We buy instruments for public universities and museums under a framework contract, let by tender. Their staff record the shape of finds, casts and sculpture by touching points, and need a hand-guided 3D digitizer arm with its own floor stand.

1. Quantity: 200 a year. The maker is a small precision machine shop. There is no budget for casting or injection tools, and a small team assembles and calibrates by hand.
2. Reach at least 550 mm from the shoulder, and 270° around the stand. The stylus must get behind undercuts, and no wound-up cable may stop the wrist.
3. Point accuracy 0.2 mm, indoors at 15 to 35 °C.
4. Existing probes must fit: M4 thread, flat shoulder, up to 0.1 kg.
5. With the arm stretched out level, the hand carries no more than 5 N at the tip.
6. The arm's mounting face can be set from 800 to 1,400 mm above the floor. At least 250 mm of this is adjusted with one hand, with the arm in place, using under 30 N. It must not sink when let go.
7. The stand copes with 50 mm steps between its feet. A sideways push of 8 N at the mounting face must not tip it.
8. Total mass under 12 kg. The stand folds to under 900 mm.
9. Left alone, the arm rests in a fixed place with its point covered.
10. The arm also fits our 3/8-16 UNC camera stands.
11. One USB type B lead gives data and 5 V, at no more than 1 W. A 3.5 mm jack takes a foot pedal. No cable shows along the arm.
12. Our technicians can exchange the main electronics with hex keys.
13. This is a premium instrument: accuracy and repair count for more than price.

---

**What 0.2 mm at arm's length asks**

The user's hand moves everything, so the joints need no motor, gearing or brake. They need angles without play. In the base, the bearing centres are 16 mm apart. Play of 0.01 mm between them would move a tip 630 mm away by 0.01 / 16 × 630 = 0.39 mm, twice the whole allowance. Preloaded bearings and directly read angles therefore come first.

The stand has its own cases: the arm stretched to one side, a push of 8 N, and the column fully up.

**Choices weighed**

| Choice | Taken | Alternative and why it loses |
|---|---|---|
| Sensed axes | Five: base, shoulder, elbow, roll, stylus | Four, without roll: the stylus stays in the arm's plane and misses undercuts. Six: turning a straight probe about itself does not move its point. |
| Wrist wiring | Slip ring, endless roll | A stop with a looped lead: it winds up, which the brief rules out. |
| Balance | Partial counterweight | Full balance needs about 2.9 kg of weight, 2 kg more, and uses up the mass allowance. |
| Arm tubes | Carbon fibre | Aluminium over the same 311 mm grows 311 × 23e-6 × 10 = 0.07 mm for 10 K. |
| Stand | Braced tripod | A round-footed pedestal can resist the push, but needs 50 mm of levelling at each foot and a telescoping column. |
| Height setting | Rack, pinion and standing brake | A plain clamped column drops about 55 N into the hand when released. |

**Links and reach**

The upper arm is 260 mm between axes, the forearm 235 and the stylus 134, so the reach is 629 mm. The base turns 330°, the shoulder 150°, the elbow 182° and the stylus 225°. A pin with a rubber buffer runs in an arc groove and keeps the base under one turn, so its leads only twist.

A free joint passes no moment, so the tubes bend little while a hand holds the tip. The counterweight's moment, 0.84 kg × 9.81 × 0.088 m = 0.73 N m, puts 2.8 N on the elbow. The 20 × 17 mm tube bends by 2.8 × 184³ / (3 × 70,000 × 3,750) = 0.02 mm.

**Bearings and angle reading**

Each axis has a pair of ball bearings with an inner spacer shorter than the outer one, by 0.11 mm in the base. The roll shaft has a third bearing near the elbow. The nut draws the rings together until the play is gone. Each pair is gauged and its spacer ground to suit. That is 1,000 pairs a year, and it is the price of stiffness from standard ball bearings.

Code discs sit directly on the shafts, without gearing. The base disc has 1,800 lines, 16 times interpolation and four counts per cycle, or 115,200 counts a turn. At full reach the tip is 653 mm from the base axis, so one count is 2π × 653 / 115,200 = 0.04 mm.

One reader per disc also sees the disc's eccentricity. The disc has 0.02 mm of clearance on its shaft and can sit 0.01 mm off centre. At the reader's radius that gives 0.01 / 23.2 × 653 = 0.28 mm at the tip. Calibration must therefore store a once-per-turn correction as well as the link sizes. Each axis takes its zero from the disc's index.

**What the hand carries, and where it leaves the arm**

Stretched out level, the links pull about 2.5 N m at the shoulder. The counterweight leaves 1.8 N m, or 2.8 N at the tip. A 0.1 kg probe adds 1 N.

At rest, the stylus stands in a phenolic seat on the upright. Its chamfer lands in a 90° funnel, and the steel point hangs free inside a ring magnet. The seat gives only a first zero, so its wear does not affect measurements.

**Leads inside the joints**

Shafts are hollow: 18 mm in the base, 10 mm in shoulder and elbow, 4 mm in the roll shaft. Four leads pass through the shoulder. Clips beside the shoulder and elbow readers keep twist off the solder pads. Silicone sleeves line the holes between joints. All encoder plugs are alike; the lamp has a narrower one.

**Raising the arm without dropping it**

A 14-tooth, module 1 pinion lifts the column 44 mm a turn, 280 mm in all. About 55 N at 7 mm radius gives 0.4 N m. Three disc springs press two linings with 280 N: 280 × 0.3 × (6.6 + 5.1) mm = 1.0 N m, so the column stays put. The grip circles at 69 mm, so raising takes (1.0 + 0.4) / 0.069 = 20 N. The crank arm leans out 45° to pass the plate. A knob and brass shoe lock the column into a vee.

**Legs for uneven floors**

Each leg has tubes of 32, 25 and 20 mm and two lever clamps. The draws are 446 and 436 mm. A sliding hub with three telescopic braces sets the spread. With the hub down, this runs from about 21° to 31°. The slots stop the braces at 324 mm between pivots; at 305 mm the legs could close to 14°, where too light a push tips the stand.

At the point of tipping, two legs share 90 N. With the legs fully drawn at 31°, a foot's sideways part is 45 × sin 31° = 23 N, and the brace pulls 23 × 1.535 / 0.220 = 160 N. A push straight towards one foot can put the whole 90 N on it, which doubles both. A pressed pin ends the brace's travel even if its wing knob is taken out.

**Pieces for 200 a year**

| Pieces | Material | Process and what it asks |
|---|---|---|
| Arm housings, base, crown, gear housing, collars | Aluminium 6061-T6 | Milled from billet; inside corners keep a cutter's radius; painted |
| Turntable, caps, stylus, roll sleeve | Aluminium 6061-T6 | Turned; the turntable's pockets milled |
| Spindles and axles | Stainless 303; stylus pivot 42CrMo4 | Turned, bearing journals ground |
| Bearing spacers | Stainless 303 | Turned, faces ground to suit |
| Counterweight | Mild steel S235 | Milled |
| Column, leg and brace tubes | Aluminium 6061-T6 | Sawn, slotted or drilled where needed, anodised |
| Rack and pinion | 42CrMo4 | Rack milled, pinion hobbed |
| Guide bushes, column foot, crank grip | Acetal | Turned |
| Clamp levers, lead clips | PA12 | Powder printed, so no tool |
| Bottom cover | Aluminium 5052-H32 | Laser cut, one bend |
| Foot pads | Natural rubber | Pressed in a simple two-part mould |

Bearings, discs, readers, slip ring, carbon tubes, knobs, springs and screws are bought.

**Order of assembly and repair**

Bearing pairs and readers go into their housings first. The forearm nose is screwed to the elbow before the wrist is fitted, because the wrist then blocks a straight driver. The upper tube is bonded in a fixture that holds the two joint axes parallel. The arm is lowered with its stylus in the seat, then takes its shoulder axle. Leads are drawn through without plugs. Counterweight and covers follow, then calibration.

To change the main board, a technician removes four plate screws, four cover screws and four board screws, and pulls six plugs. The calibration data must be copied to the new board.

**Check against the brief**

- Quantity and tooling: met; no casting or injection tool. The hours for gauging and calibration are not costed.
- Reach and swing: met, 629 mm and 330°; roll is endless.
- Accuracy: to be tested, at both temperature limits. The raised column is the weak spot. The arm's weight, 20 N at 33 mm off the base axis, tilts it as the arm swings: 660 × 280 / (69,000 × 12,600) × 653 = 0.14 mm. The 318 mm of metal left in the links grows another 0.07 mm for 10 K. Fine work wants the column down and locked, but the brief gives no such limit. An error budget must show how much stiffer the column has to be, and whether the links need a temperature correction; neither is in the model yet.
- Probe: met, M4 with a flat shoulder; 0.1 kg allowed for.
- Hand load: not met with the arm nearly straight. The weight at the tip is about 4 N with the heaviest probe, by estimate, but with the elbow free a nearly straight arm also pulls on the hand, harder the straighter it gets. Close to straight it takes the load over 5 N, so the elbow needs a balance spring, which the model lacks.
- Height: met. With legs at 21°, the face goes from about 720 to 1,820 mm; 280 mm of this is by crank at 20 N. Brake friction is to be tested.
- Floor steps: met by the separate leg draws. Even with the face at 800 mm and the column down, each leg can still give about 80 mm of height, against steps of 50 mm.
- Tipping: met with the hub down on its stop, where the braces keep the legs at 21° or more. With legs shut and column up, the face is 1.0 m high and the line between two feet is 145 mm from the middle. The arm, stretched out over that line, takes about 3 N m, which leaves (90 × 0.145 - 3) / 1.0 = 10 N. At 14° it would be only about 6.5 N. A hub locked part way up still lets the legs stand that close, so the instructions must ask for it to be lowered to its stop before the arm goes on. Words alone don't secure the 8 N: this stays open until the hub has a lock that holds only at the ends of its travel.
- Mass: met. The budget is 9.2 kg, though the pieces may add up to about 10 kg.
- Folded length: met, about 766 mm with the plate off.
- Parking: met by the home seat.
- Camera stands: met, 3/8-16 thread in the plate.
- Connections: USB type B and pedal jack met; 160 mA × 5 V = 0.8 W, to be measured. No lead shows.
- Exchange of electronics: met for the main board. The roll reader and slip ring are harder: with the wrist on, the nose screws need an angled key, still to be tried.
- Price: not costed.

Two more trade-offs remain. The braces extend only 36 mm, which limits the spread to 31°. The leg clamps should hold about 170 N, against up to 90 N along a leg when one foot carries the whole weight; this too needs a test.

design.py (build123d, millimetres) builds the pieces and their assembly, and ends with product, the parts list, where each made piece names the folder of its shop programs. Its other words: bodies: what moves as one, the first standing still; joins: how the copies of a body hold; joints: a tree, each at 0 in the pose drawn; stops: copies that meet at the end of a range; loops: pins that close a linkage; couples: gears, screws, belts and cables; cables: drawn only; order: each copy with the way it comes from, and how far; show: about six seconds of the product at work; bends: pressed aside as the other moves; yearly: how many are made in a year; spec: the ratings, loads, sizes and flows of such a product; drives: what moves each axis; tools: tool points with their payload; tolerances: datums, sizes and fits that matter, by piece. Part 1 of 4:

FILE: design.py
"""Five-axis digitizer arm, parked in its home seat, on a mounting plate and a braced tripod with a geared column."""

from collections import namedtuple
from math import acos, asin, atan2, cos, degrees, hypot, pi, radians, sin, sqrt, tan

from build123d import *


# ---- Pose
PLATE_TOP = 1135
BASE_TURN, STAND_TURN, GEAR_TURN, CRANK_TURN = -22, -52, -2, 3
UPPER_ANGLE, FORE_ANGLE, ROLL_ANGLE, STYLUS_ANGLE = 134.2, -9, -8, -2.7
LEG_SPREADS = (21, 22, 25.3)
MIDDLE_DRAWS = (236, 261, 218)

# ---- Axes and links
SHOULDER_AT = (24, 211)
ARM_PLANE = 22
UPPER_LENGTH, FORE_LENGTH, STYLUS_LENGTH = 260, 235, 134
SHOULDER_OFFSET, ELBOW_OFFSET, WRIST_OFFSET, STYLUS_OFFSET, STYLUS_SIDE = 25, 13, 10, 10, 8
UPPER_RUN = sqrt(UPPER_LENGTH**2 - (SHOULDER_OFFSET - ELBOW_OFFSET) ** 2)
BASE_RANGE = (BASE_TURN - 165, BASE_TURN + 165)
SHOULDER_RANGE, ELBOW_RANGE, STYLUS_RANGE = (-150, 0), (-2, 180), (-83, 142)
LINK_HALF, LINK_GAP, EDGE_R, SMALL_EDGE_R, OUTER_R = 17, 0.5, 2, 1.5, 2.5
CORNER_R = 3.2  # inside corners keep a cutter's radius
CROSS_PIN, PIVOT_HOLE = 3, 4.2
LEAD_IN, BOND, SLIP, PRESS, PIN_PRESS = 0.5, 0.1, 0.02, 0.01, 0.02
STOP_PIN, STOP_BUFFER, PLUG_D, PAD, DOWEL = 6, (9, 3.5), 10, (10, 3), 3
GROMMET, CABLE_WAY, WRIST_GROMMET, SQUEEZE = (8, 6, 11), 7.8, (6, 3, 3), 0.2

# ---- Bearing pairs, with their code discs and preload nuts
# Each inner spacer is shorter than the outer one by the pair's step, so that the nut draws the play out. The step given is that of bearings
# with middle clearance: each pair is gauged in its housing under its preload (60, 40, 40, 25 and 15 N), and its inner spacer ground to suit.
Pair = namedtuple("Pair", "bearing bore outside width gap step disc hub_d hub nut flats nut_h pitch")
BASE_PAIR = Pair("6805", 25, 37, 7, 9, 0.11, 50, 32, 6.2, 32, 30, 3.5, 1)
SHOULDER_PAIR = Pair("6802", 15, 24, 5, 8, 0.08, 46, 22, 4.2, 22, 20, 3.5, 1)
ELBOW_PAIR = SHOULDER_PAIR._replace(gap=6, disc=36)
ROLL_PAIR, ROLL_NUT_SLOT = Pair("6800", 10, 19, 5, 4, 0.07, None, None, 0, 14, None, 4, 0.75), (3, 1.2)
STYLUS_PAIR = Pair("686", 6, 13, 5, 2, 0.06, 20, 9, 4.2, 11.5, 10, 3, 0.75)
SPACER_FLOAT, SPACER_RELIEF = 0.15, 0.3
READER, READER_HOLES, READER_INSET, DISC_T, DISC_SCREW = (5.5, 11, 1), 7.6, 1.8, 1, (2, 2, 2.1)
ROLL_HUB_D = STYLUS_PAIR.bore + 2 * DISC_SCREW[1]  # the set screw ends flush, and turns inside the edge of the reader's board
CLIP_REACH, CLIP_HOOK, CLIP_W, CLIP_T = 5.7, 3.7, 4, 1

# ---- Screws: pitch, clearance hole, head, counterbore
Metric = namedtuple("Metric", "pitch clear head sink")
M = {1.6: Metric(0.35, 1.8, 3, 3.4), 2: Metric(0.4, 2.4, 3.8, 4.2), 3: Metric(0.5, 3.4, 5.5, 6), 4: Metric(0.7, 4.5, 7, 8), 5: Metric(0.8, 5.5, 8.5, 9.5)}
FLAT_HEAD = 2.24
STUD_D, STUD_PITCH, STUD_LENGTH = 9.525, 25.4 / 16, 22.2  # 3/8-16 UNC tripod thread, ISO 1222

# ---- Base
BASE_R, BASE_REAR, BASE_H, BASE_WALL = 76, 72, 29, 4
COLLAR_R, COLLAR_TOP = (63, 57), 39.5
NECK_D, NECK_TOP, BOSS_D, BOSS_FOOT = 46, 42, 56, 17
CEILING, VAULT_D, VAULT_TOP, POCKET_R = 25.5, 100, 33, 5.5
COVER_Z, COVER_T, PORT_W, PORT_TOP, PANEL_X = 2.5, 1.5, 64, 23, -70.3
MOUNTS = [(x, s * y) for x, y in ((-63, 67), (47, 47)) for s in (1, -1)]
COVER_SCREWS = [(x, s * y) for x, y in ((-15, 68), (62, 27)) for s in (1, -1)]
PADS = [(x, s * y) for x, y in ((-45, 62), (55, 35)) for s in (1, -1)]
LAMP_AT, LAMP_Z, MARK_X, MARK_R = (69, 0), 26.5, -12, 3
LAMP_SEAT, LAMP_HOLE, LAMP_LEG = 4, 3.1, 1.25
BASE_PIN_R, BASE_PIN_LENGTH, BASE_GROOVE = 40, 16, 4
BOARD, BOARD_X, BOARD_Z = (38, 100, 1.6), -48.5, 19.5
BOARD_HOLES = [(x, y) for x in (-14, 14) for y in (-42, 42)]
USB_AT, JACK_AT, BUTTON_AT = (-11.6, -14), (-11.2, 16), (-15.6, -0.5)
USB, JACK, JACK_NOSE, JACK_SIDE = (16.4, 12, 11), (14, 8.2, 12), (6, 4), 0.8  # USB 2.0 type B socket; 3.5 mm stereo jack, its barrel off the body's middle
BUTTON, BUTTON_FRONT, BUTTON_STEM = (6.8, 7.5, 7.4), 2.6, (3.5, 5.75, 4)  # right-angle tactile switch
SOCKET_LEGS = [(USB_AT, 2.3, [(2.1, 6), (2.1, -6)]), (JACK_AT, 2, [(-5.8, -0.9), (-3.4, 1.1), (2.1, 1.1)])]
*LEAD_SOCKETS, LAMP_SOCKET_AT = [(14, y) for y in range(-30, 31, 12)]
LEAD_WAYS, LAMP_WAYS = 5, 2  # no encoder's plug fits the lamp's socket
SH_PITCH, SH_SOCKET, SH_PLUG = 1, (2.9, 2, 4.25), (2, 1, 5.3)  # JST SH: thickness, width besides the ways, height

# ---- Turntable and upright; depths count from the arm's plane toward the cover
TABLE_D, TABLE_Z, TABLE_TOP = 114, 40, 58
FLANGE_D, FLANGE_T, FLANGE_PCD, SPINDLE_BORE = 44, 3, 36, 18
FOOT_Y, FOOT_SCREW_X, FOOT_DOWEL_X, TABLE_WAY = -4.5, 40, 30, (0, -4)
TABLE_POCKETS, TABLE_POCKET_R, TABLE_POCKET_W, TABLE_SKIN = ((35, 110), (218, 22), (300, 22)), 41, 21, 4
UPRIGHT_HALF, HEAD_R, BACK_R, THROAT_R, THROAT_ANGLE = 47, 53, 160, 80, 30
UPRIGHT_BACK, UPRIGHT_FACE, COVER_FACE = 18, 35, 40
WINDOW_HALF, WINDOW_Z, WINDOW_R = 25.5, 85.5, 13
NOSE_LUG = [(70, 234), (81.5, 213), (81.5, 197), (68, 184)]
UPRIGHT_SCREWS = [(-28.5, 209), (52.5, 165.5), (-41, 79), (41, 79)]
WIRE_WAY, WAY_W, WAY_FLOOR = [(0, 50), (0, 71), (-20, 73), (-36, 90), (-36, 170), (-2, 199)], 12.5, 21
CAP_D, CAP_T = 83, 2.5
ROOM_D, ROOM_FLOOR, CAP_SPIGOT, CAP_SKIN = 76, 25, 4, 1.5
CORD, CORD_GROOVE = 1.5, (2, 1.2)  # the caps' O-rings are squeezed by a fifth
AXLE_FLANGE, AXLE_PCD, AXLE_NECK, AXLE_BORE = 36, 28, 18, 10
HOME_NOTCH, SEAT_D, SEAT_HEAD, SEAT_FUNNEL, SEAT_PLAY, SEAT_SPIGOT = (40, 9), 10, 14, 13.4, 0.2, (8, 7.5)
MAGNET, MAGNET_DIP, TIP_R = (6, 2, 2), 1.5, 0.5

# ---- Shoulder rotor and counterweight, along the upper tube
ROTOR_R, SOCKET_HALF, SOCKET_END, SLANT = 44, 19, 66, 15
TAIL_HALF, TAIL_END = 22, -60
WEIGHT_HALF, WEIGHT_END, WEIGHT_BACK, WEIGHT_EDGE = 27, [(-112, -27), (-116.5, 0), (-117, 27)], -21, 3
WEIGHT_SCREW_V, WEIGHT_SCREW_W, WEIGHT_GRIP = 7, 9, 18
UPPER_TUBE, UPPER_TUBE_FROM, UPPER_TUBE_TO = (20, 17), 40, -36
SHOULDER_SEAT, ROTOR_BOSS, ROTOR_FLOOR, ROTOR_MOUTH, ROTOR_BRIDGE = 15, 51, 13, 26, 38
SHOULDER_PIN, REST_PIN_LENGTH, BUFFER_AT, BUFFER_H, BUFFER_STROKE = (8, 32), 16, (51, 9), 11, 4

# ---- Elbow
ELBOW_R, ELBOW_CLEAR, ELBOW_TIP = 29, 32.5, 20
ELBOW_SOCKET = [(0, 29), (-65, 29), (-56, 0), (-20, -9)]
ELBOW_CAP_D, ELBOW_CAP_T, ELBOW_ROOM = 55, 4, 50
PORT_SCREW = (-47.5, 8)
ELBOW_SEAT, ELBOW_BOSS, ELBOW_WEB, ELBOW_FLOOR, ELBOW_TROUGH = 8, 29, (9.5, 12.5), 4, (21.25, 140, 65, 7.5)
ELBOW_FLANGE, ELBOW_PCD = (29, 3), 24
ELBOW_PIN_R, ELBOW_PIN_AT, ELBOW_PIN_LENGTH, ELBOW_GROOVE, ELBOW_BUFFER_H = 21.5, 52, 14, (7, 7.5), 7
ELBOW_WAY_Z, ELBOW_MOUTH = 5.5, 20
FORE_HALF, NOSE_AT, NOSE_LENGTH, NOSE_CREASE, NOSE_FACET = 16, 54, 17.5, 5.5, 4
NOSE_SPIGOT, NOSE_SOCKET, NOSE_GRIP = (25, 3), 3, 10
NOSE_SCREWS = [(x, y) for x in (-9.5, 9.5) for y in (-11.5, 11.5)]
ROLL_ROOM, RING_AT, RING, RING_MOUNT, RING_WAY = 42, 35, (8, 10), 10, 8.5
RING_STEM, RING_SLEEVE, RING_RELIEF = (2.8, 6), 4, (5, 2.5)

# ---- Forearm, wrist and stylus
FORE_TUBE, ROLL_SHAFT, ROLL_SHAFT_SPAN = (18, 15), (6, 4), (46, 194.5)
SLEEVE_D, SLEEVE_FROM, SLEEVE_CONE, SLEEVE_TO, SLEEVE_SOCKET = 25, 171, 8, 202, 13
WRIST_R, WRIST_HALF, WRIST_CLEAR, WRIST_TIP, WRIST_COVER_T = 14, 14, 16, -6, 3
WRIST_OUTLINE = [(0, -5), (-19, -6.5), (-32.5, -3.5), (-32.5, 23.5), (-20, 23.5)]
WRIST_SCREWS, WRIST_WELL, WRIST_ROOM, WRIST_SOCKET = [(-27.5, 1.5), (-27.5, 18.5)], (-18.3, 9.4), 23, 10
STYLUS_SEAT, WRIST_BOSS = 6, 17
HUB_R, HUB_FACE = 15, 16
HUB_SOCKET = [(2, 0), (2, -29.5), (18, -32.5), (18, -14), (14, -3)]
STYLUS_D, STYLUS_FROM, TIP_LENGTH, TIP_D, PROBE_DEPTH = 10, 15, 20, 7, 8
PIVOT_D, PIVOT_FOOT = 8, 14.5

# ---- Plate, column and gear; heights count from the plate's top
PLATE_W, PLATE_T, CHAMFER = 200, 12, 1
DISC_OUTLINE, DISC_H, DISC_WEB = [(60, 0), (60, -4), (48, -10), (44, -23)], 23, 10
PLATE_LOCKS = [(0, 26), (0, -26)]  # set screws that keep the plate from unscrewing
COLUMN, COLUMN_LENGTH = (25, 4), 350
MODULE, PINION_TEETH, PINION_SHIFT, BACKLASH = 1, 14, 0.3, 0.1
RACK, RACK_BACK, RACK_LENGTH, RACK_GAPS, RACK_SCREW = (6, 8), 10, 331, 96, 11
RACK_PITCH_LINE = RACK_BACK + RACK[0] - MODULE
PINION_R = MODULE * PINION_TEETH / 2
PINION_X, PINION_Z = -(RACK_PITCH_LINE + PINION_R + PINION_SHIFT * MODULE), -52
GEAR_X, GEAR_HALF, GEAR_BACK, GEAR_H, GEAR_SPIGOT, GEAR_BORE = (-33, 30), 24, 27, 45, 12, 18
GEAR_SCREWS = [(24, 10), (24, -10), (-13, 21)]
VEE_ANGLE, VEE_EDGE, GUIDE_SHIFT, SHOE, SHOE_POCKET = 40, 15, 0.15, (5, 8, 56), 2.5
# Drag brake: three disc springs in series, each pressed 0.25, give 280 N; two linings (friction 0.3, mean radii 6.6 and 5.1) hold 1.0 N m.
# Column, plate and arm turn the pinion with 0.4 N m, so they stay where the crank leaves them; the grip takes 20 N up and 9 N down.
LINING, BRAKE_DISC_T, BRAKE_FLATS, BRAKE_THREAD, BRAKE_NUT = (17, 8.2, 1.5), 3, 6.2, 6, (10, 5.2, 1.8)
BRAKE_SPRING, BRAKE_CONE, BRAKE_SET, BRAKE_SPRINGS = (12.5, 6.2, 0.5), 0.35, 0.25, 3
BUSH_SPAN, CRANK_HUB_D, CRANK_HUB_SPAN, CRANK_PIN_AT = (14, 54.5), 24, (54.7, 76.5), 60
CRANK_HINGE, CRANK_LENGTH, CRANK_LEAN, CRANK_T, CRANK_W, CRANK_HEAD = 72, 102, 45, 8, (8, 16), (14, 5)
GRIP, GRIP_FOOT, FORK_PLAY, FORK_PAST = (15, 29.5), 12, 0.4, 1.5
BUSH_GROOVE, BUSH_SCREW_AT = (15, 5), 19
GRIP_SCREW, GRIP_HEAD, GRIP_PLAY = (6, 20), (10, 4.5), 0.3  # ISO 7379 shoulder screw
COLUMN_FOOT = (30, 28, 16)
GUIDE, GUIDE_END = (40, 3), -389
DISC_FOOT = -PLATE_T - DISC_H
COLUMN_TOP, CROWN_TOP = -PLATE_T - DISC_WEB, DISC_FOOT - GEAR_H
COLUMN_END, GUIDE_TOP = COLUMN_TOP - COLUMN_LENGTH, CROWN_TOP - GEAR_SPIGOT
LIFT = GUIDE_TOP - COLUMN_END

# ---- Crown, legs and braces
CROWN_FLAT, CROWN_TIP, CROWN_H, CROWN_SKIRT, CROWN_EDGE, CROWN_SLOT = 48, 56, 34, (50, 16), 5, 26
LEVEL_AT, LEVEL = (44, 201), (10, 10)
HINGE_R, HINGE_DROP, HINGE_PIN, HEAD_SEAT, HINGE_WASHER = 46, 17, 8, 11, (16, 8.4, 1)
HINGE_HOLE, HINGE_MOUTH, HINGE_END, HEAD_HOLLOW = HINGE_PIN + 0.03, 33, 23.5, 20
HINGE_SIDES = (1, 1, -1)  # the pins go in from the two rear flats of the crown
HEAD_BARREL, HEAD_HALF, HEAD_DROP, HEAD_SPIGOT, LEG_OFFSET, HEAD_SCREW_TILT, HEAD_BLEND = 17, 19, 41, 26, 11, 25, 3
Tube = namedtuple("Tube", "d wall length")
UPPER_LEG, MIDDLE_LEG, LOWER_LEG = Tube(32, 1.5, 525), Tube(25, 1, 530), Tube(20, 1.2, 500)
Collar = namedtuple("Collar", "holds guides r screw bolt")
UPPER_COLLAR, LOWER_COLLAR = Collar(32, 25, 19.5, 27, 24), Collar(25, 20, 16.5, 21.5, 21.5)
COLLAR_H, COLLAR_SOCKET, COLLAR_LUG, COLLAR_SLIT, COLLAR_SCREW_Z, COLLAR_BOLT_Z = 44, 20, 11, 6.4, -7, -33
LUG_R, LUG_NOTCH, SCREW_SINK, BOLT_SINK = 5, 6.6, 3, 4.5
JAW_WALL, JAW_RELIEF = 2.5, (66, 40, 6)
CAM_R, CAM_THROW, BARREL_D, LEVER_H, LEVER_T = 5.5, 0.7, 7, 20, 4
LEVER_TOUCH, LEVER_REACH, LEVER_CURVE, LEVER_END_R = 262, 22, 2.6, 8
GUIDE_BUSH_H, BUSH_PIN_Z, TUBE_PLAY = 40, -10, 0.2
BALL_R, BALL_NECK, BALL_SEAM, BALL_STUD = 16.5, 19, -3, (12, 6)
SPIDER_R, SPIDER_TOP, SPIDER_H, SPIDER_PIVOT, SPIDER_LUG, SPIDER_LUG_R, SPIDER_LOCK = 24, -333, 45, (31.5, -29), 7, 6, -7
SPIDER_BAND, SPIDER_RIM, SPIDER_GUSSET, SPIDER_FORK = (26, -23), (22.5, 2.5), (-14, -26), (24.5, -21)
SPIDER_TRAVEL, KEY_TURN, KEY_Z, KEY_DOG, KEY_GROOVE = 71.4, 150, -38, (2.5, 1.25), (3, 1.2)
BRACE, ROD_D, BRACE_SHUT, BRACE_TRAVEL = Tube(14, 1.8, 260), 10, 324, 36  # shut, with the hub down, the legs stand at 21 degrees
EYE_T, EYE_D, EYE_NECK, EYE_END, EYE_PLUG, ROD_SOCKET = 5.5, 11, 12, 15, 14, 6
LOCK_D, LOCK_SPAN, LOCK_BOSS, LOCK_WRAP, LOCK_AT = 18, (-6, 10), (9, 17), 2.5, 98  # the lock travels with the rod; this is its place on the shut brace
ROD_LENGTH, BRACE_SLOT, BRACE_PIN_AT, BRACE_PIN_LENGTH = 250, 5, 9, 10
HUB_STUD, BRACE_STUD, KNOB_STUD = 15, 20, 20

UP, DOWN = (0, 0, 1), (0, 0, -1)
FLIP = Rot(180, 0, 0)


# ---- Geometry shared by the pieces
def polar(r, angle, about=(0, 0)):
    return about[0] + r * cos(radians(angle)), about[1] + r * sin(radians(angle))


def turned(point, angle):
    return polar(hypot(*point), degrees(atan2(point[1], point[0])) + angle)


def circle_of(pcd, count, start=45):
    return [polar(pcd / 2, start + 360 * k / count) for k in range(count)]


def tangent_from(point, r, side):
    """Where a line from the point touches a circle about the origin."""
    return polar(r, degrees(atan2(point[1], point[0]) + side * acos(r / hypot(*point))))


def at_level(points, z):
    return [(x, y, z) for x, y in points]


def outline(points, mode=Mode.ADD):
    area = sum(a[0] * b[1] - a[1] * b[0] for a, b in zip(points, points[1:] + points[:1]))
    Polygon(*(points if area > 0 else points[::-1]), align=None, mode=mode)


def round_corners(sketch, outer=0, inner=0):
    """Rounds the sketch's outer and inner corners; tangent joints stay."""
    for radius, convex in ((inner, False), (outer, True)):
        sharp = []
        for face in sketch.faces() if radius else []:
            for vertex in face.vertices():
                spot = Vector(vertex)
                ways = [way * (edge % end) for edge in face.edges() for end, way in ((0, 1), (1, -1)) if (edge @ end - spot).length < 1e-4]
                if (ways[0] + ways[1]).length > 0.05 and face.is_inside(spot + (ways[0] + ways[1]).normalized() * 0.01) == convex:
                    sharp.append(vertex)
        if sharp:
            fillet(sharp, radius)


def slab(sketch, low, high, mode=Mode.ADD):
    extrude(sketch.moved(Location((0, 0, low))), high - low, dir=UP, mode=mode)


def rims(part, z):
    return [edge for face in part.faces().filter_by(Plane.XY) if abs(face.center().Z - z) < 1e-4 for edge in face.edges()]


def half_section(points):
    """A lathe section from (diameter, z) corners; a third number chamfers the corner, a fourth rounds it."""
    with BuildSketch(Plane.XZ) as section:
        outline([(p[0] / 2, p[1]) for p in points])
        for d, z, *edge in points:
            if edge:
                corner = section.vertices().sort_by_distance((d / 2, z, 0))[0]
                if len(edge) > 1:
                    fillet(corner, edge[1])
                else:
                    chamfer(corner, edge[0])
    return section.sketch


def cut_holes(profile, mouths, out=UP):
    """Cuts a hole of (diameter, depth) corners at each mouth; out points away from the metal."""
    corners = [(0, 0, -profile[0][1]), *[(d / 2, 0, -z) for d, z in profile]] + [(0, 0, -profile[-1][1])] * (profile[-1][0] > 0)
    tool = Solid.revolve(Face(Wire.make_polygon(corners)), 360, Axis.Z)
    add([tool.moved(Location(Plane(mouth, z_dir=out))) for mouth in mouths], mode=Mode.SUBTRACT)


def plain(d, depth, above=0):
    return [(d, -above), (d, depth)]


def drilled(d, depth, above=0, point=140):
    return plain(d, depth, above) + [(0, depth + d / 2 / tan(radians(point / 2)))]


def seat(d, depth, lead=LEAD_IN):
    return [(d + 2 * lead, 0), (d, lead), (d, depth)]


def reamed(d, depth, beyond=1, point=140):
    return seat(d, depth, 0.3) + [(tap_drill(d, 0.2), depth)] + drilled(tap_drill(d, 0.2), depth + beyond, point=point)[1:]


def tap_drill(d, pitch):
    return round(round((d - pitch) / 0.05) * 0.05, 2)


def tapped(d, depth):
    core = tap_drill(d, M[d].pitch)
    return plain(d, depth) + [(core, depth)] + drilled(core, depth + 2 * M[d].pitch)[1:]


def counterbored(d, sink, depth, above=0):
    return plain(M[d].sink, sink, above) + [(M[d].clear, sink), (M[d].clear, depth)]


def countersunk(d, depth):
    return [(FLAT_HEAD * d, 0), (M[d].clear, (FLAT_HEAD * d - M[d].clear) / 2), (M[d].clear, depth)]


def arc_slot(r, start, sweep, width):
    with BuildSketch() as slot:
        with BuildLine(mode=Mode.PRIVATE) as middle:
            CenterArc((0, 0), r, start, sweep)
        SlotArc(middle.edges()[0], width)
    return slot.sketch


def stop_groove(r, first, last, play=0.4):
    """The arc in which a stop pin's buffer runs from one angle to the other."""
    short = degrees(play / 2 / r)
    return arc_slot(r, first + short, last - first - 2 * short, STOP_BUFFER[0] + play)


def inner_land(pair):
    return round(pair.bore + 0.32 * (pair.outside - pair.bore), 1)


def outer_land(pair):
    return round(pair.outside - 0.32 * (pair.outside - pair.bore), 1)


def housing_bore(pair):
    return pair.outside - PRESS


def span(pair):
    return 2 * pair.width + pair.gap


def drawn_up(pair):
    """Where the second inner ring ends when the nut is tight."""
    return span(pair) - pair.step


def shaft_end(pair):
    return span(pair) + pair.hub + pair.nut_h + 0.3


def reader_r(pair):
    return pair.disc / 2 - READER_INSET


def reader_holes(pair, angle):
    return [turned((reader_r(pair), side * READER_HOLES / 2), angle) for side in (1, -1)]


def clip_hole(pair, angle):
    return polar(reader_r(pair), angle)


READER_TURNS = {"base": 90, "shoulder": 15, "elbow": -20, "roll": 0, "stylus": 153}
CLIP_TURNS = {"shoulder": 100, "elbow": 90}

# ---- Where the links stand; flat links lie in XY with Z toward the upright's cover
ARM = Pos(0, 0, PLATE_TOP)
BASE = ARM * Rot(0, 0, BASE_TURN)
SIDE = ARM * Pos(0, ARM_PLANE, 0) * Rot(90, 0, 0)
SHOULDER = SIDE * Pos(*SHOULDER_AT)
UPPER = SHOULDER * Rot(0, 0, UPPER_ANGLE)
ELBOW = UPPER * Pos(UPPER_RUN, SHOULDER_OFFSET - ELBOW_OFFSET)
FORE = ELBOW * Rot(0, 0, FORE_ANGLE - UPPER_ANGLE)
ROLL = FORE * Pos(0, ELBOW_OFFSET) * Rot(0, 90, 0)
WRIST = FORE * Pos(0, ELBOW_OFFSET) * Rot(ROLL_ANGLE, 0, 0) * Pos(FORE_LENGTH, -WRIST_OFFSET)
HUB = WRIST * Rot(0, 0, STYLUS_ANGLE - FORE_ANGLE)
STYLUS = HUB * Pos(STYLUS_OFFSET, 0, STYLUS_SIDE) * Rot(90, 0, 0)
HOME = STYLUS * Pos(0, 0, STYLUS_LENGTH - TIP_LENGTH)


# ---- Base
def base_plan(inset=0):
    with BuildSketch() as plan:
        with BuildLine():
            r, rear = BASE_R - inset, inset - BASE_REAR
            Polyline((0, r), (rear, r), (rear, -r), (0, -r))
            ThreePointArc((0, -r), (r, 0), (0, r))
        make_face()
    return plan.sketch


def base_room(inset=0, screw_bosses=False, ledges=False):
    with BuildSketch() as room:
        add(base_plan(BASE_WALL + inset))
        with Locations(*MOUNTS):
            Circle(8 + inset, mode=Mode.SUBTRACT)
        if screw_bosses:
            with Locations(*COVER_SCREWS):
                Circle(5.5, mode=Mode.SUBTRACT)
        if ledges:
            with Locations(*[(BOARD_X - 6, y) for x, y in BOARD_HOLES[:2]]):
                SlotCenterToCenter(BOARD[0] + 2, 8, mode=Mode.SUBTRACT)
        round_corners(room, outer=POCKET_R - inset)
    return room.sketch


def make_base_housing():
    pair = BASE_PAIR
    with BuildPart() as base:
        with BuildSketch(mode=Mode.PRIVATE) as plan:
            add(base_plan())
            round_corners(plan, outer=3)
        slab(plan.sketch, 0, BASE_H)
        fillet(rims(base, BASE_H), EDGE_R)
        revolve(half_section([(0, BASE_H), (2 * COLLAR_R[0], BASE_H), (2 * COLLAR_R[1], COLLAR_TOP), (NECK_D, COLLAR_TOP), (NECK_D, NECK_TOP), (0, NECK_TOP)]), Axis.Z)
        slab(base_room(), 0, COVER_Z + COVER_T, Mode.SUBTRACT)
        slab(base_room(screw_bosses=True), 0, BOSS_FOOT, Mode.SUBTRACT)
        for room, top in ((base_room(screw_bosses=True), BOARD_Z), (base_room(screw_bosses=True, ledges=True), CEILING)):
            with BuildSketch(mode=Mode.PRIVATE) as around:
                add(room)
                Circle(BOSS_D / 2, mode=Mode.SUBTRACT)
            slab(around.sketch, BOSS_FOOT, top, Mode.SUBTRACT)
        revolve(half_section([(BOSS_D, CEILING), (VAULT_D, CEILING), (VAULT_D, VAULT_TOP), (BOSS_D, VAULT_TOP)]), Axis.Z, mode=Mode.SUBTRACT)
        with Locations((-BASE_REAR, 0, 0)):
            Box(3 * BASE_WALL, PORT_W, 2 * PORT_TOP, mode=Mode.SUBTRACT)
        cut_holes(seat(housing_bore(pair), span(pair)) + [(outer_land(pair), span(pair)), (outer_land(pair), NECK_TOP)], [(0, 0, NECK_TOP)])
        slab(stop_groove(BASE_PIN_R, *[end - 90 - BASE_TURN for end in BASE_RANGE]), COLLAR_TOP - BASE_GROOVE, COLLAR_TOP, Mode.SUBTRACT)
        cut_holes(tapped(5, 12), at_level(MOUNTS, 0), DOWN)
        cut_holes(tapped(3, 6.5), at_level(COVER_SCREWS, COVER_Z + COVER_T), DOWN)
        cut_holes(tapped(3, 5.5), [(BOARD_X + x, y, BOARD_Z) for x, y in BOARD_HOLES], DOWN)
        cut_holes(tapped(1.6, 4), at_level(reader_holes(pair, READER_TURNS["base"]), BOSS_FOOT), DOWN)
        cut_holes(plain(LAMP_SEAT, LAMP_Z + 1 - CEILING) + [(LAMP_HOLE, LAMP_Z + 1 - CEILING), (LAMP_HOLE, BASE_H)], [(*LAMP_AT, CEILING)], DOWN)
        cut_holes([(2 * MARK_R, 0), (0, MARK_R)], [(MARK_X, side * BASE_R, 0) for side in (1, -1)], DOWN)
    return base.part


PANEL_W, PANEL_H, BEND_R = PORT_W - 0.6, PORT_TOP - COVER_Z - 0.3, COVER_T
USB_PORT, JACK_PORT, BUTTON_PORT = (10, 9), 8, 4.5
USB_Z, JACK_Z, BUTTON_Z = (BOARD_Z - BOARD[2] - height - COVER_Z for height in (USB[2] / 2, JACK[2] / 2, BUTTON_STEM[2]))
OPEN_PORTS = [(-JACK_AT[1], JACK_Z, JACK_PORT), (-BUTTON_AT[1], BUTTON_Z, BUTTON_PORT)]  # jack and button stand through the panel, which slides up past them
BEND_X = PANEL_X + COVER_T + BEND_R


def cover_plan():
    with BuildSketch() as plan:
        add(base_room(0.3))
        with Locations((BEND_X - 5 + 2, 0)):
            Rectangle(10, PANEL_W + 3, mode=Mode.SUBTRACT)
        with Locations((BEND_X + 5, 0)):
            Rectangle(10, PANEL_W)
        with Locations(*COVER_SCREWS):
            Circle(M[3].clear / 2, mode=Mode.SUBTRACT)
    return plan.sketch


def make_bottom_cover():
    with BuildPart() as cover:
        slab(cover_plan(), 0, COVER_T)
        with BuildSketch(Plane.XZ) as panel:
            inside = PANEL_X + COVER_T
            outline([(BEND_X + 1, 0), (BEND_X + 1, COVER_T), (inside, COVER_T), (inside, PANEL_H), (PANEL_X, PANEL_H), (PANEL_X, 0)])
            fillet(panel.vertices().sort_by_distance((inside, COVER_T, 0))[0], BEND_R)
            fillet(panel.vertices().sort_by_distance((PANEL_X, 0, 0))[0], BEND_R + COVER_T)
        extrude(amount=PANEL_W / 2, both=True)
        with BuildSketch(Plane.YZ.offset(PANEL_X)):
            with Locations((-USB_AT[1], USB_Z)):
                RectangleRounded(*USB_PORT, 1)
            for y, z, width in OPEN_PORTS:
                SlotCenterPoint((y, PANEL_H), (y, z), width)
        extrude(amount=COVER_T, mode=Mode.SUBTRACT)
    return cover.part


def make_main_board():
    with BuildPart() as board:
        with BuildSketch():
            Rectangle(*BOARD[:2])
            with Locations(*BOARD_HOLES):
                Circle(1.6, mode=Mode.SUBTRACT)
            for socket, d, legs in SOCKET_LEGS:
                with Locations(socket), Locations(*legs):
                    Circle(d / 2, mode=Mode.SUBTRACT)
        extrude(amount=BOARD[2])
    return board.part


def make_base_spindle():
    pair, top = BASE_PAIR, -1 - FLANGE_T
    with BuildPart() as spindle:
        revolve(half_section([(SPINDLE_BORE, top, LEAD_IN), (FLANGE_D - SLIP, top, LEAD_IN), (FLANGE_D - SLIP, -1), (pair.bore + 3, -1), (pair.bore + 3, 0), (pair.bore, 0),
                              (pair.bore, shaft_end(pair), 0.6), (SPINDLE_BORE, shaft_end(pair), 1)]), Axis.Z)
        cut_holes(countersunk(3, FLANGE_T), at_level(circle_of(FLANGE_PCD, 4), -1))
    return spindle.part


def make_turntable():
    height, flange = TABLE_TOP - TABLE_Z, NECK_TOP + 1 - TABLE_Z
    with BuildPart() as table:
        revolve(half_section([(0, height), (TABLE_D, height, 0, EDGE_R), (TABLE_D, 0, LEAD_IN), (NECK_D + 4, 0), (NECK_D + 4, flange), (FLANGE_D, flange, LEAD_IN),
                              (FLANGE_D, flange + FLANGE_T), (0, flange + FLANGE_T)]), Axis.Z)
        for start, sweep in TABLE_POCKETS:
            slab(arc_slot(TABLE_POCKET_R, start, sweep, TABLE_POCKET_W), 0, height - TABLE_SKIN, Mode.SUBTRACT)
        cut_holes(tapped(3, 6.5), at_level(circle_of(FLANGE_PCD, 4), flange + FLANGE_T), DOWN)
        cut_holes(counterbored(5, height - 7, height), [(side * FOOT_SCREW_X, FOOT_Y, 0) for side in (1, -1)], DOWN)
        cut_holes(plain(DOWEL, height), [(side * FOOT_DOWEL_X, FOOT_Y, 0) for side in (1, -1)], DOWN)
        cut_holes(plain(CABLE_WAY, height), [(*TABLE_WAY, 0)], DOWN)
        cut_holes(reamed(STOP_PIN - PIN_PRESS, BASE_PIN_LENGTH - BASE_GROOVE), [(0, -BASE_PIN_R, 0)], DOWN)
    return table.part


# ---- Upright
def upright_outline():
    back_z = SHOULDER_AT[1] - sqrt((BACK_R - HEAD_R) ** 2 - (BACK_R - UPRIGHT_HALF - SHOULDER_AT[0]) ** 2)
    back_angle = degrees(atan2(SHOULDER_AT[1] - back_z, SHOULDER_AT[0] + UPRIGHT_HALF - BACK_R))
    nape, chin = polar(HEAD_R, back_angle, SHOULDER_AT), polar(HEAD_R, -THROAT_ANGLE, SHOULDER_AT)
    throat = (UPRIGHT_HALF, chin[1] - (chin[0] - UPRIGHT_HALF) / tan(radians(THROAT_ANGLE)))
    with BuildSketch() as window:
        outline([(-WINDOW_HALF, WINDOW_Z), (WINDOW_HALF, WINDOW_Z), (WINDOW_HALF, SHOULDER_AT[1]), (-WINDOW_HALF, SHOULDER_AT[1])])
        with Locations(SHOULDER_AT):
            Circle(HEAD_R, mode=Mode.SUBTRACT)
        round_corners(window, outer=WINDOW_R)
    with BuildSketch() as side:
        with BuildLine() as edge:
            Polyline((-UPRIGHT_HALF, back_z), (-UPRIGHT_HALF, TABLE_TOP), (UPRIGHT_HALF, TABLE_TOP), throat, chin)
            ThreePointArc(chin, polar(HEAD_R, 60, SHOULDER_AT), nape)
            RadiusArc(nape, (-UPRIGHT_HALF, back_z), -BACK_R)
        make_face()
        fillet(side.vertices().sort_by_distance((*throat, 0))[0], THROAT_R)
        outline(NOSE_LUG + [SHOULDER_AT])
        fillet([side.vertices().sort_by_distance((*corner, 0))[0] for corner in NOSE_LUG[1:3]], 8)
        round_corners(side, inner=6.5)
        add(window.sketch, mode=Mode.SUBTRACT)
    return side.sketch


def above_foot(edges):
    return [edge for edge in edges if edge.center().Y > TABLE_TOP + 1]


SOCKET_LIP = SHOULDER_OFFSET - SOCKET_HALF
SHOULDER_PIN_AT = turned((BUFFER_AT[0], SOCKET_LIP - SHOULDER_PIN[0] / 2), UPPER_ANGLE + SHOULDER_RANGE[0])
SEAT_FLOOR = TIP_LENGTH - MAGNET_DIP + MAGNET[2]
SEAT_END = SEAT_FLOOR + 1 + SEAT_SPIGOT[1]
SEAT_FOOT = SIDE.inverse() * HOME * Pos(0, 0, SEAT_END)
SEAT_OUT = (SEAT_FOOT * Pos(0, 0, -1)).position - SEAT_FOOT.position


def make_upright():
    """The home seat stands in a notch behind the cover, clear of the rotor's sweep."""
    foot_depth = ARM_PLANE - FOOT_Y
    with BuildPart() as upright:
        with BuildSketch(mode=Mode.PRIVATE) as side:
            add(upright_outline())
            with Locations(SHOULDER_AT), Locations(HOME_NOTCH):
                RectangleRounded(HEAD_R, HEAD_R, CORNER_R, align=(Align.MIN, Align.MIN), mode=Mode.SUBTRACT)
        slab(side.sketch, UPRIGHT_BACK, UPRIGHT_FACE)
        fillet(above_foot(rims(upright, UPRIGHT_BACK)), EDGE_R)
        with BuildSketch(Plane.XY.offset(WAY_FLOOR)):
            hollow = [(-x, z) for x, z in (*WIRE_WAY[1:4], (WIRE_WAY[3][0], 140))]
            for a, b in [*zip(WIRE_WAY, WIRE_WAY[1:]), *zip(hollow, hollow[1:])]:
                SlotCenterPoint(((a[0] + b[0]) / 2, (a[1] + b[1]) / 2), b, WAY_W)
            with Locations(SHOULDER_AT):
                Circle(AXLE_FLANGE / 2 + 2, mode=Mode.SUBTRACT)
        extrude(amount=UPRIGHT_FACE - WAY_FLOOR, mode=Mode.SUBTRACT)
        cut_holes(plain(ROOM_D, UPRIGHT_FACE - ROOM_FLOOR), [(*SHOULDER_AT, UPRIGHT_FACE)])
        cut_holes(seat(AXLE_NECK, ROOM_FLOOR), [(*SHOULDER_AT, ROOM_FLOOR)])
        cut_holes(plain(3, ROOM_FLOOR), [(SHOULDER_AT[0] + x, SHOULDER_AT[1] + y, ROOM_FLOOR) for x, y in circle_of(AXLE_PCD, 4)])
        cut_holes(tapped(3, 7.5), at_level(UPRIGHT_SCREWS, UPRIGHT_FACE))
        cut_holes(seat(SHOULDER_PIN[0] - PIN_PRESS, UPRIGHT_FACE, 0.3), [(SHOULDER_AT[0] + SHOULDER_PIN_AT[0], SHOULDER_AT[1] + SHOULDER_PIN_AT[1], UPRIGHT_FACE)])
        cut_holes(drilled(SEAT_SPIGOT[0] + BOND, 0, above=SEAT_END / 2, point=118), [SEAT_FOOT.position], SEAT_OUT)
        cut_holes(tapped(5, 11), [(side * FOOT_SCREW_X, TABLE_TOP, foot_depth) for side in (1, -1)], (0, -1, 0))
        cut_holes(reamed(DOWEL - PIN_PRESS, 6), [(side * FOOT_DOWEL_X, TABLE_TOP, foot_depth) for side in (1, -1)], (0, -1, 0))
    return upright.part


def make_upright_cover():
    with BuildPart() as cover:
        slab(upright_outline(), UPRIGHT_FACE, COVER_FACE)
        fillet(above_foot(rims(cover, COVER_FACE)), EDGE_R)
        cut_holes(seat(CAP_D + 0.4, CAP_T, 0.3) + [(ROOM_D, CAP_T), (ROOM_D, COVER_FACE)], [(*SHOULDER_AT, COVER_FACE)])
        cut_holes(counterbored(3, 3, COVER_FACE), at_level(UPRIGHT_SCREWS, COVER_FACE))
    return cover.part


def cap(d, height, room, edge):
    spigot, root, inside, land = room - BOND, room - 2 * CORD_GROOVE[1], room - 5, (CAP_SPIGOT - CORD_GROOVE[0]) / 2
    with BuildPart() as lid:
        revolve(half_section([(0, height), (d, height, 0, edge), (d, 0), (spigot, 0), (spigot, -land), (root, -land), (root, land - CAP_SPIGOT), (spigot, land - CAP_SPIGOT),
                              (spigot, -CAP_SPIGOT, 0.3), (inside, -CAP_SPIGOT), (inside, height - CAP_SKIN), (0, height - CAP_SKIN)]), Axis.Z)
    return lid.part


def make_shoulder_cap():
    return cap(CAP_D, CAP_T, ROOM_D, 1)


def make_elbow_cap():
    return cap(ELBOW_CAP_D, ELBOW_CAP_T, ELBOW_ROOM, EDGE_R)


def make_home_seat():
    """The stylus lands on its chamfer in the 90 degree funnel; the point hangs free, 20 down the bore, in a ring magnet."""
    bore, pocket, rim, ledge = TIP_D + SEAT_PLAY, MAGNET[0] + 2 * BOND, (TIP_D - SEAT_FUNNEL) / 2, SEAT_FLOOR - MAGNET[2]
    shoulder = SEAT_END - SEAT_SPIGOT[1]
    with BuildPart() as cup:
        revolve(half_section([(SEAT_FUNNEL, rim), (SEAT_HEAD, rim), (SEAT_HEAD, rim + 1), (SEAT_D, 1), (SEAT_D, shoulder), (SEAT_SPIGOT[0], shoulder), (SEAT_SPIGOT[0], SEAT_END), (0, SEAT_END),
                              (0, SEAT_FLOOR), (pocket, SEAT_FLOOR), (pocket, ledge), (bore, ledge), (bore, -SEAT_PLAY / 2)]), Axis.Z)
    return cup.part


def make_lead_clip():
    """Its tab is screwed down under the code disc; its hook clamps the leads to the floor beside the rim."""
    outside = CLIP_HOOK + 2 * CLIP_T
    with BuildPart() as clip:
        with BuildSketch(Plane.XZ):
            with Locations((CLIP_REACH, 0)):
                SlotOverall(2 * (CLIP_HOOK + CLIP_T), outside, rotation=90)
            outline([(-CLIP_W / 2, 0), (CLIP_REACH, 0), (CLIP_REACH, CLIP_T), (-CLIP_W / 2, CLIP_T)])
            with Locations((CLIP_REACH, 0)):
                SlotOverall(2 * CLIP_HOOK, CLIP_HOOK, rotation=90, mode=Mode.SUBTRACT)
            split(bisect_by=Plane.XZ, keep=Keep.BOTTOM)
        extrude(amount=CLIP_W / 2, both=True)
        cut_holes(plain(M[1.6].clear + 0.2, CLIP_T), [(0, 0, CLIP_T)])
    return clip.part


# ---- Shoulder
def axle(pair, bore, neck, neck_length, flange, flange_t, pcd, screw):
    with BuildPart() as shaft:
        back = -neck_length - flange_t
        revolve(half_section([(bore, back, 1), (flange, back, 0.3), (flange, -neck_length), (neck - SLIP, -neck_length), (neck - SLIP, 0, 0.3), (pair.bore, 0),
                              (pair.bore, shaft_end(pair), LEAD_IN), (bore, shaft_end(pair), LEAD_IN)]), Axis.Z)
        cut_holes(plain(M[screw].clear, flange_t), at_level(circle_of(pcd, 4), -neck_length))
    return shaft.part


def make_shoulder_axle():
    return axle(SHOULDER_PAIR, AXLE_BORE, AXLE_NECK, ROOM_FLOOR - SHOULDER_SEAT, AXLE_FLANGE, FLANGE_T, AXLE_PCD, 3)


def slanted(u, v, middle=0):
    """A point of an end face that leans back by SLANT."""
    return u - (v - middle) * tan(radians(SLANT)), v


WEIGHT_OUT = (*polar(1, 180 + SLANT), 0)
WEIGHT_SCREWS = [(*slanted(TAIL_END, WEIGHT_SCREW_V), side * WEIGHT_SCREW_W) for side in (1, -1)]
# One hardened pin in the upright ends the shoulder's travel: at home a hardened rest pin in the tail lies on it, and forward a urethane buffer under the tube's socket.
REST_U, REST_V = turned(SHOULDER_PIN_AT, -UPPER_ANGLE)
REST_TIP, BUFFER_SINK = REST_V + SHOULDER_PIN[0] / 2, BUFFER_H - BUFFER_STROKE
ROTOR_MOUTH_AT, ROTOR_MOUTH_OUT = (SOCKET_END, SHOULDER_OFFSET, 0), (*polar(1, SLANT), 0)


def slanted_lead_in(d):
    """For a socket that meets its end face at a slant: a cone square to the face."""
    return [(d + 4 * LEAD_IN, 0), (d - 2 * LEAD_IN, 3 * LEAD_IN)]


def make_shoulder_rotor():
    pair, low, high = SHOULDER_PAIR, SOCKET_LIP, SHOULDER_OFFSET + SOCKET_HALF
    floor = SHOULDER_SEAT - span(pair)
    with BuildPart() as rotor:
        with BuildSketch(mode=Mode.PRIVATE) as side:
            Circle(ROTOR_R)
            outline([(0, low), slanted(SOCKET_END, low, SHOULDER_OFFSET), slanted(SOCKET_END, high, SHOULDER_OFFSET), (0, high)])
            outline([(0, -TAIL_HALF), slanted(TAIL_END, -TAIL_HALF), slanted(TAIL_END, TAIL_HALF), (0, TAIL_HALF)])
            round_corners(side, outer=OUTER_R, inner=CORNER_R)
        slab(side.sketch, -LINK_HALF, LINK_HALF)
        fillet(rims(rotor, LINK_HALF) + rims(rotor, -LINK_HALF), EDGE_R)
        cut_holes(seat(ROOM_D, LINK_HALF + floor), [(0, 0, -LINK_HALF)], DOWN)
        slab(arc_slot((ROOM_D + ROTOR_BOSS) / 4, CLIP_TURNS["shoulder"] + ROTOR_BRIDGE / 2, 360 - ROTOR_BRIDGE, (ROOM_D - ROTOR_BOSS) / 2), floor, ROTOR_FLOOR, Mode.SUBTRACT)
        cut_holes(seat(housing_bore(pair), span(pair)) + [(outer_land(pair), span(pair)), (outer_land(pair), 2 * LINK_HALF)], [(0, 0, floor)], DOWN)
        cut_holes(tapped(1.6, 4), at_level([*reader_holes(pair, READER_TURNS["shoulder"]), clip_hole(pair, CLIP_TURNS["shoulder"])], floor), DOWN)
        cut_holes(plain(UPPER_TUBE[0] + BOND, 0, above=40) + drilled(CABLE_WAY, 17), [(UPPER_TUBE_FROM, SHOULDER_OFFSET, 0)], (1, 0, 0))
        cut_holes(slanted_lead_in(UPPER_TUBE[0]), [ROTOR_MOUTH_AT], ROTOR_MOUTH_OUT)
        cut_holes(tapped(5, 13.5), WEIGHT_SCREWS, WEIGHT_OUT)
        cut_holes(plain(PLUG_D + 1, BUFFER_SINK, above=2), [(BUFFER_AT[0], SOCKET_LIP, BUFFER_AT[1])], (0, -1, 0))
        cut_holes(reamed(STOP_PIN - PIN_PRESS, REST_TIP + REST_PIN_LENGTH + TAIL_HALF), [(REST_U, -TAIL_HALF, BUFFER_AT[1])], (0, -1, 0))
    return rotor.part


def make_counterweight():
    with BuildPart() as weight:
        with BuildSketch(mode=Mode.PRIVATE) as side:
            with BuildLine():
                Polyline(WEIGHT_END[0], slanted(TAIL_END, -WEIGHT_HALF), slanted(TAIL_END, WEIGHT_HALF), WEIGHT_END[2])
                ThreePointArc(*WEIGHT_END[::-1])
            make_face()
            round_corners(side, outer=4)
        slab(side.sketch, WEIGHT_BACK, LINK_HALF)
        fillet(rims(weight, LINK_HALF) + rims(weight, WEIGHT_BACK), WEIGHT_EDGE)
        cut_holes(counterbored(5, 0, WEIGHT_GRIP, above=50), [Vector(p) + Vector(WEIGHT_OUT) * WEIGHT_GRIP for p in WEIGHT_SCREWS], WEIGHT_OUT)
    return weight.part


# ---- Elbow
def beyond_hub(side_view, clear, tip, way):
    """The part of a housing that stands clear of the other housing's hub, and so has the full thickness."""
    with BuildSketch() as thick:
        add(side_view)
        Circle(clear, mode=Mode.SUBTRACT)
        outline([(way * tip, -90), (way * tip, 90), (way * 90, 90), (way * 90, -90)], Mode.INTERSECT)
    return thick.sketch


ELBOW_STOPS = [ELBOW_PIN_AT + FORE_ANGLE - UPPER_ANGLE + end for end in ELBOW_RANGE]
ELBOW_BUFFERS = [polar(ELBOW_PIN_R, end + side * 2 * degrees(asin((STOP_PIN + PLUG_D) / 4 / ELBOW_PIN_R))) for end, side in zip(ELBOW_STOPS, (-1, 1))]
ELBOW_SLANT = degrees(atan2(ELBOW_SOCKET[2][0] - ELBOW_SOCKET[1][0], ELBOW_SOCKET[1][1] - ELBOW_SOCKET[2][1]))
ELBOW_MOUTH_AT, ELBOW_MOUTH_OUT = (ELBOW_SOCKET[2][0] - ELBOW_OFFSET * tan(radians(ELBOW_SLANT)), ELBOW_OFFSET, 0), (*polar(1, 180 + ELBOW_SLANT), 0)

def make_upper_elbow():
    """The forearm's stop pin runs in a groove between two urethane buffers."""
    with BuildPart() as housing:
        with BuildSketch(mode=Mode.PRIVATE) as side:
            Circle(ELBOW_R)
            outline(ELBOW_SOCKET)
            round_corners(side, outer=OUTER_R, inner=CORNER_R)
        slab(side.sketch, LINK_GAP, LINK_HALF)
        slab(beyond_hub(side.sketch, ELBOW_CLEAR, ELBOW_TIP, -1), -LINK_HALF, LINK_GAP)
        fillet(rims(housing, LINK_HALF) + rims(housing, -LINK_HALF), EDGE_R)
        cut_holes(seat(ELBOW_ROOM, LINK_HALF - ELBOW_WEB[1]), [(0, 0, LINK_HALF)])
        slab(arc_slot(*ELBOW_TROUGH), ELBOW_FLOOR, ELBOW_WEB[1], Mode.SUBTRACT)
        cut_holes(plain(ELBOW_BOSS + 1, ELBOW_WEB[0] - LINK_GAP), [(0, 0, LINK_GAP)], DOWN)
        cut_holes(seat(AXLE_NECK, LINK_HALF, 0.3), [(0, 0, ELBOW_WEB[1])])
        cut_holes(plain(2, ELBOW_WEB[1]), at_level(circle_of(ELBOW_PCD, 4), ELBOW_WEB[1]))
        slab(arc_slot(ELBOW_PIN_R, ELBOW_STOPS[0] - 10, ELBOW_STOPS[1] - ELBOW_STOPS[0] + 20, ELBOW_GROOVE[0]), LINK_GAP, LINK_GAP + ELBOW_GROOVE[1], Mode.SUBTRACT)
        cut_holes(plain(PLUG_D - SQUEEZE, ELBOW_GROOVE[1]), at_level(ELBOW_BUFFERS, LINK_GAP), DOWN)
        cut_holes(plain(UPPER_TUBE[0] + BOND, 0, above=40), [(UPPER_TUBE_TO, ELBOW_OFFSET, 0)], (-1, 0, 0))
        cut_holes(slanted_lead_in(UPPER_TUBE[0]), [ELBOW_MOUTH_AT], ELBOW_MOUTH_OUT)
        cut_holes(drilled(CABLE_WAY, 19), [(UPPER_TUBE_TO, ELBOW_OFFSET, ELBOW_WAY_Z)], (-1, 0, 0))
        cut_holes(plain(4, LINK_HALF - 3), [(*PORT_SCREW, LINK_HALF)])
    return housing.part


def make_lower_elbow():
    pair = ELBOW_PAIR
    floor = ELBOW_SEAT - span(pair)
    with BuildPart() as housing:
        with BuildSketch(mode=Mode.PRIVATE) as side:
            Circle(ELBOW_R)
            outline([(0, ELBOW_OFFSET - FORE_HALF), (NOSE_AT, ELBOW_OFFSET - FORE_HALF), (NOSE_AT, ELBOW_OFFSET + FORE_HALF), (0, ELBOW_OFFSET + FORE_HALF)])
            round_corners(side, inner=CORNER_R)
        slab(side.sketch, -LINK_HALF, -LINK_GAP)
        slab(beyond_hub(side.sketch, ELBOW_CLEAR, ELBOW_TIP, 1), -LINK_GAP, LINK_HALF)
        fillet(rims(housing, LINK_HALF) + rims(housing, -LINK_HALF), EDGE_R)
        revolve(half_section([(0, -LINK_GAP), (ELBOW_BOSS, -LINK_GAP), (ELBOW_BOSS, ELBOW_SEAT + 1), (0, ELBOW_SEAT + 1)]), Axis.Z)
        cut_holes(seat(ELBOW_ROOM, LINK_HALF + floor), [(0, 0, -LINK_HALF)], DOWN)
        cut_holes(seat(housing_bore(pair), span(pair)) + [(outer_land(pair), span(pair)), (outer_land(pair), 2 * LINK_HALF)], [(0, 0, floor)], DOWN)
        cut_holes(plain(1.6, -floor), at_level([*reader_holes(pair, READER_TURNS["elbow"]), clip_hole(pair, CLIP_TURNS["elbow"])], floor), DOWN)
        cut_holes(plain(STOP_PIN - PIN_PRESS, -floor), [(*polar(ELBOW_PIN_R, ELBOW_PIN_AT), floor)], DOWN)
        room = NOSE_AT - ROLL_ROOM
        cut_holes(seat(NOSE_SPIGOT[0], room) + [(RING_MOUNT - SQUEEZE, room), (RING_MOUNT - SQUEEZE, NOSE_AT - RING_AT)], [(NOSE_AT, ELBOW_OFFSET, 0)], (1, 0, 0))
        cut_holes(drilled(CABLE_WAY, 23), [(ROLL_ROOM, ELBOW_OFFSET, -RING_WAY)], (1, 0, 0))
        with BuildSketch(Plane.YZ.offset(RING_AT - RING_RELIEF[1])):  # the slip ring's fixed leads leave its rear face, and cross to the cable way
            SlotCenterPoint((ELBOW_OFFSET, -RING_WAY / 2), (ELBOW_OFFSET, 0), RING_RELIEF[0])
        extrude(amount=room, mode=Mode.SUBTRACT)
        cut_holes(tapped(2, 7), [(NOSE_AT, ELBOW_OFFSET + y, x) for x, y in NOSE_SCREWS], (1, 0, 0))
    return housing.part


def make_elbow_axle():
    return axle(ELBOW_PAIR, AXLE_BORE, AXLE_NECK, ELBOW_WEB[1] - ELBOW_SEAT, *ELBOW_FLANGE, ELBOW_PCD, 2)


def nose_end(y):
    return NOSE_LENGTH + y * tan(radians(SLANT))


def nose_facet(side):
    """Three corners of the facet on one side of the nose."""
    return [(side * LINK_HALF, FORE_HALF, NOSE_CREASE), (side * LINK_HALF, -FORE_HALF, nose_end(-FORE_HALF)), (side * (LINK_HALF - NOSE_FACET), FORE_HALF, nose_end(FORE_HALF))]


NOSE_MOUTH_AT, NOSE_MOUTH_OUT = (0, 0, NOSE_LENGTH), (0, -sin(radians(SLANT)), cos(radians(SLANT)))


def make_forearm_nose():
    # The seam to the elbow housing is square to the tube, so that one spigot centres the roll axis
    pair, spigot = STYLUS_PAIR, NOSE_SPIGOT[1]
    with BuildPart() as nose:
        with BuildSketch():
            RectangleRounded(2 * LINK_HALF, 2 * FORE_HALF, EDGE_R)
        extrude(amount=2 * NOSE_LENGTH)
        split(bisect_by=Plane((0, 0, NOSE_LENGTH), z_dir=(0, -tan(radians(SLANT)), 1)), keep=Keep.BOTTOM)
        for side in (1, -1):
            a, b, c = map(Vector, nose_facet(side))
            normal = (b - a).cross(c - a)
            split(bisect_by=Plane(a, z_dir=normal * (side * normal.X)), keep=Keep.BOTTOM)
        revolve(half_section([(0, 0), (NOSE_SPIGOT[0] - SLIP, 0), (NOSE_SPIGOT[0] - SLIP, -spigot), (0, -spigot)]), Axis.Z)
        cut_holes(seat(housing_bore(pair), pair.width, 0.3) + [(outer_land(pair), pair.width), (outer_land(pair), NOSE_LENGTH)], [(0, 0, -spigot)], DOWN)
        cut_holes(plain(FORE_TUBE[0] + BOND, 0, above=30), [(0, 0, NOSE_SOCKET)])
        cut_holes(slanted_lead_in(FORE_TUBE[0]), [NOSE_MOUTH_AT], NOSE_MOUTH_OUT)
        cut_holes(counterbored(2, 0, NOSE_GRIP, above=20), at_level(NOSE_SCREWS, NOSE_GRIP))
        cut_holes(tapped(1.6, 3.6), at_level(reader_holes(pair, READER_TURNS["roll"]), -spigot), DOWN)
    return nose.part


# ---- Forearm and wrist
def make_roll_sleeve():
    pair, length = ROLL_PAIR, SLEEVE_TO - SLEEVE_FROM
    with BuildPart() as sleeve:
        revolve(half_section([(FORE_TUBE[0] + BOND, 0, LEAD_IN), (FORE_TUBE[0] + 2, 0), (SLEEVE_D, SLEEVE_CONE), (SLEEVE_D, length, LEAD_IN), (housing_bore(pair), length, LEAD_IN),
                              (housing_bore(pair), length - span(pair)), (outer_land(pair), length - span(pair)), (outer_land(pair), SLEEVE_SOCKET), (FORE_TUBE[0] + BOND, SLEEVE_SOCKET)]), Axis.Z)
    return sleeve.part


WRIST_GAP = FORE_LENGTH + WRIST_OUTLINE[2][0] - SLEEVE_TO
ROLL_END = span(ROLL_PAIR) + ROLL_PAIR.nut_h + 0.5


def make_roll_spindle():
    pair, back, socket = ROLL_PAIR, -WRIST_GAP - WRIST_SOCKET, SLEEVE_TO - ROLL_SHAFT_SPAN[1]
    with BuildPart() as spindle:
        revolve(half_section([(ROLL_SHAFT[1], back), (pair.bore - BOND / 2, back, LEAD_IN), (pair.bore - BOND / 2, -WRIST_GAP), (inner_land(pair), -WRIST_GAP), (inner_land(pair), 0), (pair.bore, 0),
                              (pair.bore, ROLL_END, LEAD_IN), (ROLL_SHAFT[0] + BOND, ROLL_END, 0.3), (ROLL_SHAFT[0] + BOND, socket), (ROLL_SHAFT[1], socket)]), Axis.Z)
    return spindle.part


def make_roll_nut():
    """Round, with a slot for a tubular key: no spanner fits into the sleeve."""
    pair, (width, depth) = ROLL_PAIR, ROLL_NUT_SLOT
    with BuildPart() as nut:
        revolve(half_section([(pair.bore, 0), (pair.nut, 0), (pair.nut, pair.nut_h, 0.3), (pair.bore, pair.nut_h)]), Axis.Z)
        with Locations((0, 0, pair.nut_h)):
            Box(2 * pair.nut, width, 2 * depth, mode=Mode.SUBTRACT)
    return nut.part


def hub_outline():
    with BuildSketch() as side:
        Circle(HUB_R)
        outline(HUB_SOCKET)
        round_corners(side, outer=OUTER_R, inner=CORNER_R)
    return side.sketch


def wrist_outline():
    with BuildSketch() as side:
        Circle(WRIST_R)
        outline(WRIST_OUTLINE + [tangent_from(WRIST_OUTLINE[-1], WRIST_R, -1)])
        round_corners(side, outer=OUTER_R, inner=CORNER_R)
    return side.sketch


def make_wrist_body():
    pair = STYLUS_PAIR
    floor = STYLUS_SEAT - span(pair)
    with BuildPart() as body:
        slab(wrist_outline(), -WRIST_HALF, -LINK_GAP)
        with BuildSketch(mode=Mode.PRIVATE) as cheek:  # its two ends are the stylus hub's stops
            add(beyond_hub(wrist_outline(), WRIST_CLEAR, -WRIST_TIP, -1))
            for end in STYLUS_RANGE:
                add(hub_outline(), rotation=STYLUS_ANGLE - FORE_ANGLE + end, mode=Mode.SUBTRACT)
        slab(cheek.sketch, -LINK_GAP, WRIST_HALF)
        fillet(rims(body, WRIST_HALF), EDGE_R)
        revolve(half_section([(0, -LINK_GAP), (WRIST_BOSS, -LINK_GAP), (WRIST_BOSS, STYLUS_SEAT + 1), (0, STYLUS_SEAT + 1)]), Axis.Z)
        with BuildSketch(Plane.XY.offset(-WRIST_HALF)):
            Circle(WRIST_ROOM / 2)
            SlotCenterPoint(polar(9, READER_TURNS["stylus"]), polar(17.5, READER_TURNS["stylus"]), 12.5)
        extrude(amount=WRIST_HALF + floor, mode=Mode.SUBTRACT)
        cut_holes(seat(housing_bore(pair), span(pair), 0.3) + [(outer_land(pair), span(pair)), (outer_land(pair), WRIST_HALF)], [(0, 0, floor)], DOWN)
        cut_holes(plain(WRIST_GROMMET[0] - SQUEEZE, WRIST_HALF + 2.5), [(*WRIST_WELL, -WRIST_HALF)], DOWN)
        cut_holes(tapped(1.6, 3.6), at_level(reader_holes(pair, READER_TURNS["stylus"]), floor), DOWN)
        cut_holes(tapped(2, 6), at_level(WRIST_SCREWS, -WRIST_HALF), DOWN)
        cut_holes(seat(ROLL_PAIR.bore, WRIST_SOCKET + 3, 0.3), [(WRIST_OUTLINE[2][0], WRIST_OFFSET, 0)], (-1, 0, 0))
    return body.part


def make_wrist_cover():
    with BuildPart() as cover:
        slab(wrist_outline(), -WRIST_COVER_T, 0)
        fillet(rims(cover, -WRIST_COVER_T), SMALL_EDGE_R)
        cut_holes(counterbored(2, 2, WRIST_COVER_T), at_level(WRIST_SCREWS, -WRIST_COVER_T), DOWN)
    return cover.part
